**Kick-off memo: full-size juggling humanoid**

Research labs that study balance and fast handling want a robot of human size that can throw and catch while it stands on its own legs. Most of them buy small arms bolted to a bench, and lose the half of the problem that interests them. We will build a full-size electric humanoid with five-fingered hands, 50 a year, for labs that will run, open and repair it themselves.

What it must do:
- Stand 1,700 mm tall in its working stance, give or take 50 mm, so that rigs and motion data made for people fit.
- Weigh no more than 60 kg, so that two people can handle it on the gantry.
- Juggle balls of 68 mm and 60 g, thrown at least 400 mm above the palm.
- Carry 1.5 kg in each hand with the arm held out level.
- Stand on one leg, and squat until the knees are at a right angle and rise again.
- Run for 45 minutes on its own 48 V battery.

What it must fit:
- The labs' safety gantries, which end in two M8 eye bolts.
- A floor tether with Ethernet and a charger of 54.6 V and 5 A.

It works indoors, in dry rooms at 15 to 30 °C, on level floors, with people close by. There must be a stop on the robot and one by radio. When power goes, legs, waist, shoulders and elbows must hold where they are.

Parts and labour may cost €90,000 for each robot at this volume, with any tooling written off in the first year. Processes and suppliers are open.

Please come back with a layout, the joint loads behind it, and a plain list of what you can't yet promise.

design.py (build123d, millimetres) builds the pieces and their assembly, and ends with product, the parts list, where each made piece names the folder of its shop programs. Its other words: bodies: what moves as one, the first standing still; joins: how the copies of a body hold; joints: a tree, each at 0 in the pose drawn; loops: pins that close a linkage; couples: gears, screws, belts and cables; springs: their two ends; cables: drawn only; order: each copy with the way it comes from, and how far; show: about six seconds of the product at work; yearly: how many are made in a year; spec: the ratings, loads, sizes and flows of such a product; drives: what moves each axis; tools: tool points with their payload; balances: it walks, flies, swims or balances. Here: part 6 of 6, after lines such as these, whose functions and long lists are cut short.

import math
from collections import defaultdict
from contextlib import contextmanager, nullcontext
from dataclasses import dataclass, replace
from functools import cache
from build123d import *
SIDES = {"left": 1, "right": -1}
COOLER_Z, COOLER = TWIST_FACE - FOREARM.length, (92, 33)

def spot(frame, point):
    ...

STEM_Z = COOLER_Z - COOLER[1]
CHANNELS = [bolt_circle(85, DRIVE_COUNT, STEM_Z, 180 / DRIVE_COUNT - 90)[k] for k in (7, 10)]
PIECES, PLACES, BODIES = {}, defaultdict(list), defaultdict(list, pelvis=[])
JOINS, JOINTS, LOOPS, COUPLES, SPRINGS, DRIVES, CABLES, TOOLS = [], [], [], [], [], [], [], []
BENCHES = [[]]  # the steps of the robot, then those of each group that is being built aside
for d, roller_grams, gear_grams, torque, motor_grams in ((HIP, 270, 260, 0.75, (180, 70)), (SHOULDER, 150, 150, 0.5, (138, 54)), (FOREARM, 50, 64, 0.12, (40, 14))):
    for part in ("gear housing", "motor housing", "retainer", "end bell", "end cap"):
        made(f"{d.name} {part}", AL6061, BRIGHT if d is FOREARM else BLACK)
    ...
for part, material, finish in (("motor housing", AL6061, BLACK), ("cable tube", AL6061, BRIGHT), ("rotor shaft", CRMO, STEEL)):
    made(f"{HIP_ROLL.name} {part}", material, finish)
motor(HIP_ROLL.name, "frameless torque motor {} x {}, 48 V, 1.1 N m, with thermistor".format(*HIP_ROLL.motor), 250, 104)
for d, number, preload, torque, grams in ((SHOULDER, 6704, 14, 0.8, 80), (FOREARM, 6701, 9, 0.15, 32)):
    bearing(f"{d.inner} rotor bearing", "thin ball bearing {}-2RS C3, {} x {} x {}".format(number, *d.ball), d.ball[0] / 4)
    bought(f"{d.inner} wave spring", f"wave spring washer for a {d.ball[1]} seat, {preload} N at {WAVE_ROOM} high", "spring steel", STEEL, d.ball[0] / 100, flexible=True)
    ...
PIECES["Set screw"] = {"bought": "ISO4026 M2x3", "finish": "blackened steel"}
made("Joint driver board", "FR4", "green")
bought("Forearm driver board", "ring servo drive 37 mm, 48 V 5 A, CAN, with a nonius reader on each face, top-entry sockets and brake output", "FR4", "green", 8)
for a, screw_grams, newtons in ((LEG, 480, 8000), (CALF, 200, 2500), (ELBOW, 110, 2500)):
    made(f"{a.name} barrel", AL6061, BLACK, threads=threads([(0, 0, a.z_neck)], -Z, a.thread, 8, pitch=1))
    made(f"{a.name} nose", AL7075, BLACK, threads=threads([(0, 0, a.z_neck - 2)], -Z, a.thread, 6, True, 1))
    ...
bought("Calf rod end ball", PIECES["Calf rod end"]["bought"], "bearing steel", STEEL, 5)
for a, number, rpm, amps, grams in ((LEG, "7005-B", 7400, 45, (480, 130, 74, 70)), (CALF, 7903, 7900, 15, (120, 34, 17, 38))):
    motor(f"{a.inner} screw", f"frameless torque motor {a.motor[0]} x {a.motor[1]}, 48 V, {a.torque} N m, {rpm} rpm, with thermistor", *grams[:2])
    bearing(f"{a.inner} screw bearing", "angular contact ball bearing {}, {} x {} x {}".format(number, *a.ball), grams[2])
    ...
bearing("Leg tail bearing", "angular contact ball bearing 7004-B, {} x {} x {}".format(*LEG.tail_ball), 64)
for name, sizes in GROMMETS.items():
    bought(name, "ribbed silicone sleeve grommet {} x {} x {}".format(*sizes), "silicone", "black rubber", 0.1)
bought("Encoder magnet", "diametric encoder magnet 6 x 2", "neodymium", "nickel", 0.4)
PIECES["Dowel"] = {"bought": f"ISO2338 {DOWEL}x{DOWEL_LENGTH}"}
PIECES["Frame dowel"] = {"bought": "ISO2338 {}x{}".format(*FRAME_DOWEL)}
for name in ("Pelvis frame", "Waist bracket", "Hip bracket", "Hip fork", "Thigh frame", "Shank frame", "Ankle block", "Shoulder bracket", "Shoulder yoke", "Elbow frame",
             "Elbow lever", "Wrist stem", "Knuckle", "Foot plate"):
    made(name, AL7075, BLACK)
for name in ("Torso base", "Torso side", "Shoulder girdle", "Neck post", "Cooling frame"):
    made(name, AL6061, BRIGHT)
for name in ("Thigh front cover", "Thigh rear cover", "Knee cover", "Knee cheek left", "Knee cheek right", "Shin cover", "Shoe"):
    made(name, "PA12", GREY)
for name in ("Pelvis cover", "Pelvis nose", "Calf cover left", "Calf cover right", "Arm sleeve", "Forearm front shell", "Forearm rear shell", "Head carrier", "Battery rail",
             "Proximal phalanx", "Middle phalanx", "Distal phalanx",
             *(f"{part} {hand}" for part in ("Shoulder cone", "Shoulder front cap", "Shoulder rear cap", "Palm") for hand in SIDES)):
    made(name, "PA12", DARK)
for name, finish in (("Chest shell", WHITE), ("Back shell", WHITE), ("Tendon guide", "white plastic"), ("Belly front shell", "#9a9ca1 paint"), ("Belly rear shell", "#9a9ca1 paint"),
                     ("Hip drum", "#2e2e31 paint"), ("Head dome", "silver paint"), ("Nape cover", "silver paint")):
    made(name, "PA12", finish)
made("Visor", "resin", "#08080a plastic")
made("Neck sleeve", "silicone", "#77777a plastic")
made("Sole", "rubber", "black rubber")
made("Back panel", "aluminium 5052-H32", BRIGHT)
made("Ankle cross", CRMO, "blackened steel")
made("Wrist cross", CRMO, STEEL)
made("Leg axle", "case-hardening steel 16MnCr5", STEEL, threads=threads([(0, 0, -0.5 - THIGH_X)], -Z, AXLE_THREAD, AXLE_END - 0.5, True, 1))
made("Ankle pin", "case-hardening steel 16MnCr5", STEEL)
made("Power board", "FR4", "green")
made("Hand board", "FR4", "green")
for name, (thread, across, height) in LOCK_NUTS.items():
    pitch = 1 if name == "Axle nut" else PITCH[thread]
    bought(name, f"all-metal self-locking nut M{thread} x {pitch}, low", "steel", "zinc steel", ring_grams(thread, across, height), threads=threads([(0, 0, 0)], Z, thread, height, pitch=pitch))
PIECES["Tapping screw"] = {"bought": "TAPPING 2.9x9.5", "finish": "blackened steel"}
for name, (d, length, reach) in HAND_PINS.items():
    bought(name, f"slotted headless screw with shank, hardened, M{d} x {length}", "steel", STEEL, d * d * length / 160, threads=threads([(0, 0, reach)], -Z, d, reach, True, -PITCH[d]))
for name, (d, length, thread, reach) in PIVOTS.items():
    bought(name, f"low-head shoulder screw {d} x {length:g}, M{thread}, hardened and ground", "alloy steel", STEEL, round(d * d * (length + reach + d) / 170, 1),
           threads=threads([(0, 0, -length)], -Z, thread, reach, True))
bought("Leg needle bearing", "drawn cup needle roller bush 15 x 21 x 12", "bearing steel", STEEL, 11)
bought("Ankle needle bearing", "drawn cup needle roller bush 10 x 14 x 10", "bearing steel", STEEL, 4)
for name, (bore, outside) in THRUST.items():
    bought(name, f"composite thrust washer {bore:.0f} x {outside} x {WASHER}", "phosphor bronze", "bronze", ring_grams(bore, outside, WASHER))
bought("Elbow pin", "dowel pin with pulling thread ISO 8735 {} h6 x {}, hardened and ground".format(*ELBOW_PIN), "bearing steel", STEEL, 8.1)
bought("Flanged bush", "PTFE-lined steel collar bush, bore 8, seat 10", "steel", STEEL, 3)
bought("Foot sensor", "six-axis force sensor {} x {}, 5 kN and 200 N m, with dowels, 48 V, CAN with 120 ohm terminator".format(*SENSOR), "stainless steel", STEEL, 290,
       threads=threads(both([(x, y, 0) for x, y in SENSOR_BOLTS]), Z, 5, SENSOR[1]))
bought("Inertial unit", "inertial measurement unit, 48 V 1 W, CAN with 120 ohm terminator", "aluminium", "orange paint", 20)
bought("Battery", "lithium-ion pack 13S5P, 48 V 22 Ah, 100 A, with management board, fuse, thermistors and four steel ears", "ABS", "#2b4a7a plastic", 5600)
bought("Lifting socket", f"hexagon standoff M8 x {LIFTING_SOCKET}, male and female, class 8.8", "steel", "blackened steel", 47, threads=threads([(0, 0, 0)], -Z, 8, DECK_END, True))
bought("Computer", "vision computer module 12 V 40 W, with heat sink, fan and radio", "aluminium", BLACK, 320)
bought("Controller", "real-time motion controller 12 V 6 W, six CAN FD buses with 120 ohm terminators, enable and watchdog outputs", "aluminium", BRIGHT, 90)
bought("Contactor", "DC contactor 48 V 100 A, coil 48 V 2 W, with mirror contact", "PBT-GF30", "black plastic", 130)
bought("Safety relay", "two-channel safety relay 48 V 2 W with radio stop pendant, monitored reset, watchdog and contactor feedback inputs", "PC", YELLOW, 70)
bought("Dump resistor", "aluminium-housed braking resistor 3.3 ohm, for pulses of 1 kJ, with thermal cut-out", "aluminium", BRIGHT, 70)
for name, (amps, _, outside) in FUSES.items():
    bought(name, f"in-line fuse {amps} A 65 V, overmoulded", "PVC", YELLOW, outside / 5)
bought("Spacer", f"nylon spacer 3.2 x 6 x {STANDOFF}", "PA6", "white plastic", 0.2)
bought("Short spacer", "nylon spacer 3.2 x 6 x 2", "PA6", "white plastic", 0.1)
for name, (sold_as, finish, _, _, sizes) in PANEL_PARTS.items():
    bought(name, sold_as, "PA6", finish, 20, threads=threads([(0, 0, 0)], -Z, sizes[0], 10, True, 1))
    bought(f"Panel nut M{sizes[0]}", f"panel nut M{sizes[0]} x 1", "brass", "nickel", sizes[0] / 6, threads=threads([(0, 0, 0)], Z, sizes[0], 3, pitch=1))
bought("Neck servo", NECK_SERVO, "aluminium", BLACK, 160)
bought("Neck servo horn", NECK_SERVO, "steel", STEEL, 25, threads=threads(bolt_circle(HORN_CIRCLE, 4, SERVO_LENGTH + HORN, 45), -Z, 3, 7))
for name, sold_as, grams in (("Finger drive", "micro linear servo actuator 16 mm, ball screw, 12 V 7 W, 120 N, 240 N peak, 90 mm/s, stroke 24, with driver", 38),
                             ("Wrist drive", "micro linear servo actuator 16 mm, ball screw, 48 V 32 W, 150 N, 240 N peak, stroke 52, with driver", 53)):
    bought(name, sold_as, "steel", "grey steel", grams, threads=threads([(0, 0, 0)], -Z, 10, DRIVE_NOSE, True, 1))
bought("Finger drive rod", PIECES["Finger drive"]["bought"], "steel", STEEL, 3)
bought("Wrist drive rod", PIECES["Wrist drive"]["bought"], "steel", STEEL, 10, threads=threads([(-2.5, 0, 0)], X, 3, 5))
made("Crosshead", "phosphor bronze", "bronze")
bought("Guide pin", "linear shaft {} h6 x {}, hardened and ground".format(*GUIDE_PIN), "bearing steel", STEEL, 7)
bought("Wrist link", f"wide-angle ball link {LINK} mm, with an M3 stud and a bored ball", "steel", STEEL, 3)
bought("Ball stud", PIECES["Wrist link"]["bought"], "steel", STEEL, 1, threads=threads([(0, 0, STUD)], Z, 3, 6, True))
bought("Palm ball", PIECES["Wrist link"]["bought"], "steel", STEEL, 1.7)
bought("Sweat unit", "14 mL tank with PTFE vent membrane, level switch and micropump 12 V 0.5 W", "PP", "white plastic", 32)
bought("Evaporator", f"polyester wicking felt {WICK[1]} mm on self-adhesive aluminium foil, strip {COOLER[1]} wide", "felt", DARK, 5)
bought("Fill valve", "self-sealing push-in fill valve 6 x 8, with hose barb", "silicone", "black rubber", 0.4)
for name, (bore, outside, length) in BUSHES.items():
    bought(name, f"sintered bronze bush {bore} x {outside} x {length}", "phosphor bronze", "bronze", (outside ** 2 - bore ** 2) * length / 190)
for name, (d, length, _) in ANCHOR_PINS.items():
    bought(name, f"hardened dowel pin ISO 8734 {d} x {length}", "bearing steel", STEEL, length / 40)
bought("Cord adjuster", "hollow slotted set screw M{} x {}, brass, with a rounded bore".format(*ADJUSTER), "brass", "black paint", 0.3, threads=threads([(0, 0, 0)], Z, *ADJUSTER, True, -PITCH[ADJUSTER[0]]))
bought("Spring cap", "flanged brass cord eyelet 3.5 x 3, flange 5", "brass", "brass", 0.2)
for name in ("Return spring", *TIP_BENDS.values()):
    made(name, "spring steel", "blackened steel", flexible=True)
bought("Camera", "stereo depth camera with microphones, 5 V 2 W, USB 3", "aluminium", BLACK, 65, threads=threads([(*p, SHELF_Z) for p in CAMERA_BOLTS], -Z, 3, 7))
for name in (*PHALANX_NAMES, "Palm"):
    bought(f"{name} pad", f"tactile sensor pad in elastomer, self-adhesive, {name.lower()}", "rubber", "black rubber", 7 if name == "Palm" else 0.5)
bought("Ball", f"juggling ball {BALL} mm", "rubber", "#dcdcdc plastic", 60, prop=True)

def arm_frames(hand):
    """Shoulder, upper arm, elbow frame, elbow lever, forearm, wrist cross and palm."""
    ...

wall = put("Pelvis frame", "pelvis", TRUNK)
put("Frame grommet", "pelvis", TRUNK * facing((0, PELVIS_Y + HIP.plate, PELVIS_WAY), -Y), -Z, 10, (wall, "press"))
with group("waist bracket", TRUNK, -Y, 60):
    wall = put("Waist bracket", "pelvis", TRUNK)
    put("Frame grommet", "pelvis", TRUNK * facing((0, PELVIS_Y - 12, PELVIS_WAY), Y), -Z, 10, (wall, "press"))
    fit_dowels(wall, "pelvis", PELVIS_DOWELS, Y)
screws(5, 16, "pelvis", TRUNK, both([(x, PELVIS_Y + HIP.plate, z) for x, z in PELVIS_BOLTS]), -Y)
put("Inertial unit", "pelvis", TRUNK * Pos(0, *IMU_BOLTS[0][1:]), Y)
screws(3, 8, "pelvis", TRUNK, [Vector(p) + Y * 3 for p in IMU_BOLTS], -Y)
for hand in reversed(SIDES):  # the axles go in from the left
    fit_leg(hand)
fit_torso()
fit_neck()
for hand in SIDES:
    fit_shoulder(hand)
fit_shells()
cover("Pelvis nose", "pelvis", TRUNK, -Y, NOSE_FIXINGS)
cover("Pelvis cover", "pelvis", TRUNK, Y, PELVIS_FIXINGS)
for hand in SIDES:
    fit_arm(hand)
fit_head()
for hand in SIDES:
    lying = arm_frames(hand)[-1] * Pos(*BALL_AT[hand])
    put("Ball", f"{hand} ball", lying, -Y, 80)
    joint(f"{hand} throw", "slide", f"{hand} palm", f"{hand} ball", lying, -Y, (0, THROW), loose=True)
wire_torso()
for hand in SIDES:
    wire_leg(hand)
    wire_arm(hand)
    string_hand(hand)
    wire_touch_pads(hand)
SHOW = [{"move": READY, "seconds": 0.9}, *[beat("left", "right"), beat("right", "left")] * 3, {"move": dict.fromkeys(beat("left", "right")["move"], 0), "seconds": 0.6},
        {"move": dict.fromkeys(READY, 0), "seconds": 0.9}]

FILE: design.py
product = {
    "name": "Juggling humanoid robot", "yearly": 50, "pieces": PIECES, "bodies": BODIES, "joins": JOINS, "joints": JOINTS, "loops": LOOPS, "couples": COUPLES,
    "springs": SPRINGS, "drives": DRIVES, "tools": TOOLS, "balances": True,
    # Rails
    #   48 V drives, 20 A steady and 100 A peak: battery, two contactors in series, M5 terminals of the power board, and a 58 V fuse for each of six trunks. A trunk holds both poles and a CAN pair.
    #     Legs: 30 A fuse, 2.5 mm2. Arms and waist: 15 A, 1 mm2, through the drivers' sockets of 15 A. Neck: 5 A.
    #     Each thinner branch starts with a fuse: 15 A in the hips' spurs, 1 A in the leads of the foot sensors and the inertial unit, 1 A for each wrist or finger drive and 2 A for the hand's converter.
    #     Braking: from 57.2 V down to 56.1 V a chopper on the power board, which the bus itself feeds, switches in the dump resistor: 1 kW.
    #   48 V logic, 2 A: battery, fuse and power button. The tether brings Ethernet, and 54.6 V at 5 A from a charger, through a fuse and a diode.
    #   12 V, 4 A: converter on the power board, to the computer with its fan and to the controller. 5 V, 0.5 A: computer to camera, by USB.
    #   12 V, 5 A in each forearm: converter on the hand board, for the pump and eight finger drives at full power at a time. The wrist drives take 48 V.
    # Drivers and inputs
    #   Each rotary or linear drive has its driver under its cap. That feeds the motor and the brake by the red lead, and reads the encoders and the thermistor.
    #   Leg trunk: spurs to hip roll and hip yaw, then knee, hip pitch, both calf drives, foot sensor. Waist trunk: waist drive, inertial unit. Neck trunk: both servos.
    #   Arm trunk: shoulder pitch, shoulder roll, arm yaw, elbow, forearm roll, hand board. That board has a lead to each finger and wrist drive, the pump and the touch pads.
    #   Each CAN pair has 120 ohm at the controller and at its far end: foot sensor, inertial unit, neck pitch servo or hand board.
    #   Each contact of the stop button has its own channel of the safety relay, and each channel feeds one contactor's coil. The button, the radio pendant or a gap
    #   in the controller's watchdog pulses cuts the drives' rail, and the brakes close. The relay stays off, at switch-on too, until it is reset at the pendant with both
    #   mirror contacts shut. Then the controller's enable output closes the first contactor, a timed precharge follows, and the second closes at 90% of the battery.
    "cables": CABLES, "order": BENCHES[0], "show": SHOW,
    "spec": {"grams": 52000, "size": [None, None, 1700], "volts": 48,
             "flows": [{"of": "water", "bar": 0.5, "bore": 2.6, **{end: spot(arm_frames(hand)[4], (x, y, z)) for end, z in (("in", STEM_Z + 1), ("out", COOLER_Z - 1))}}
                       for hand in SIDES for x, y, _ in CHANNELS]},
}
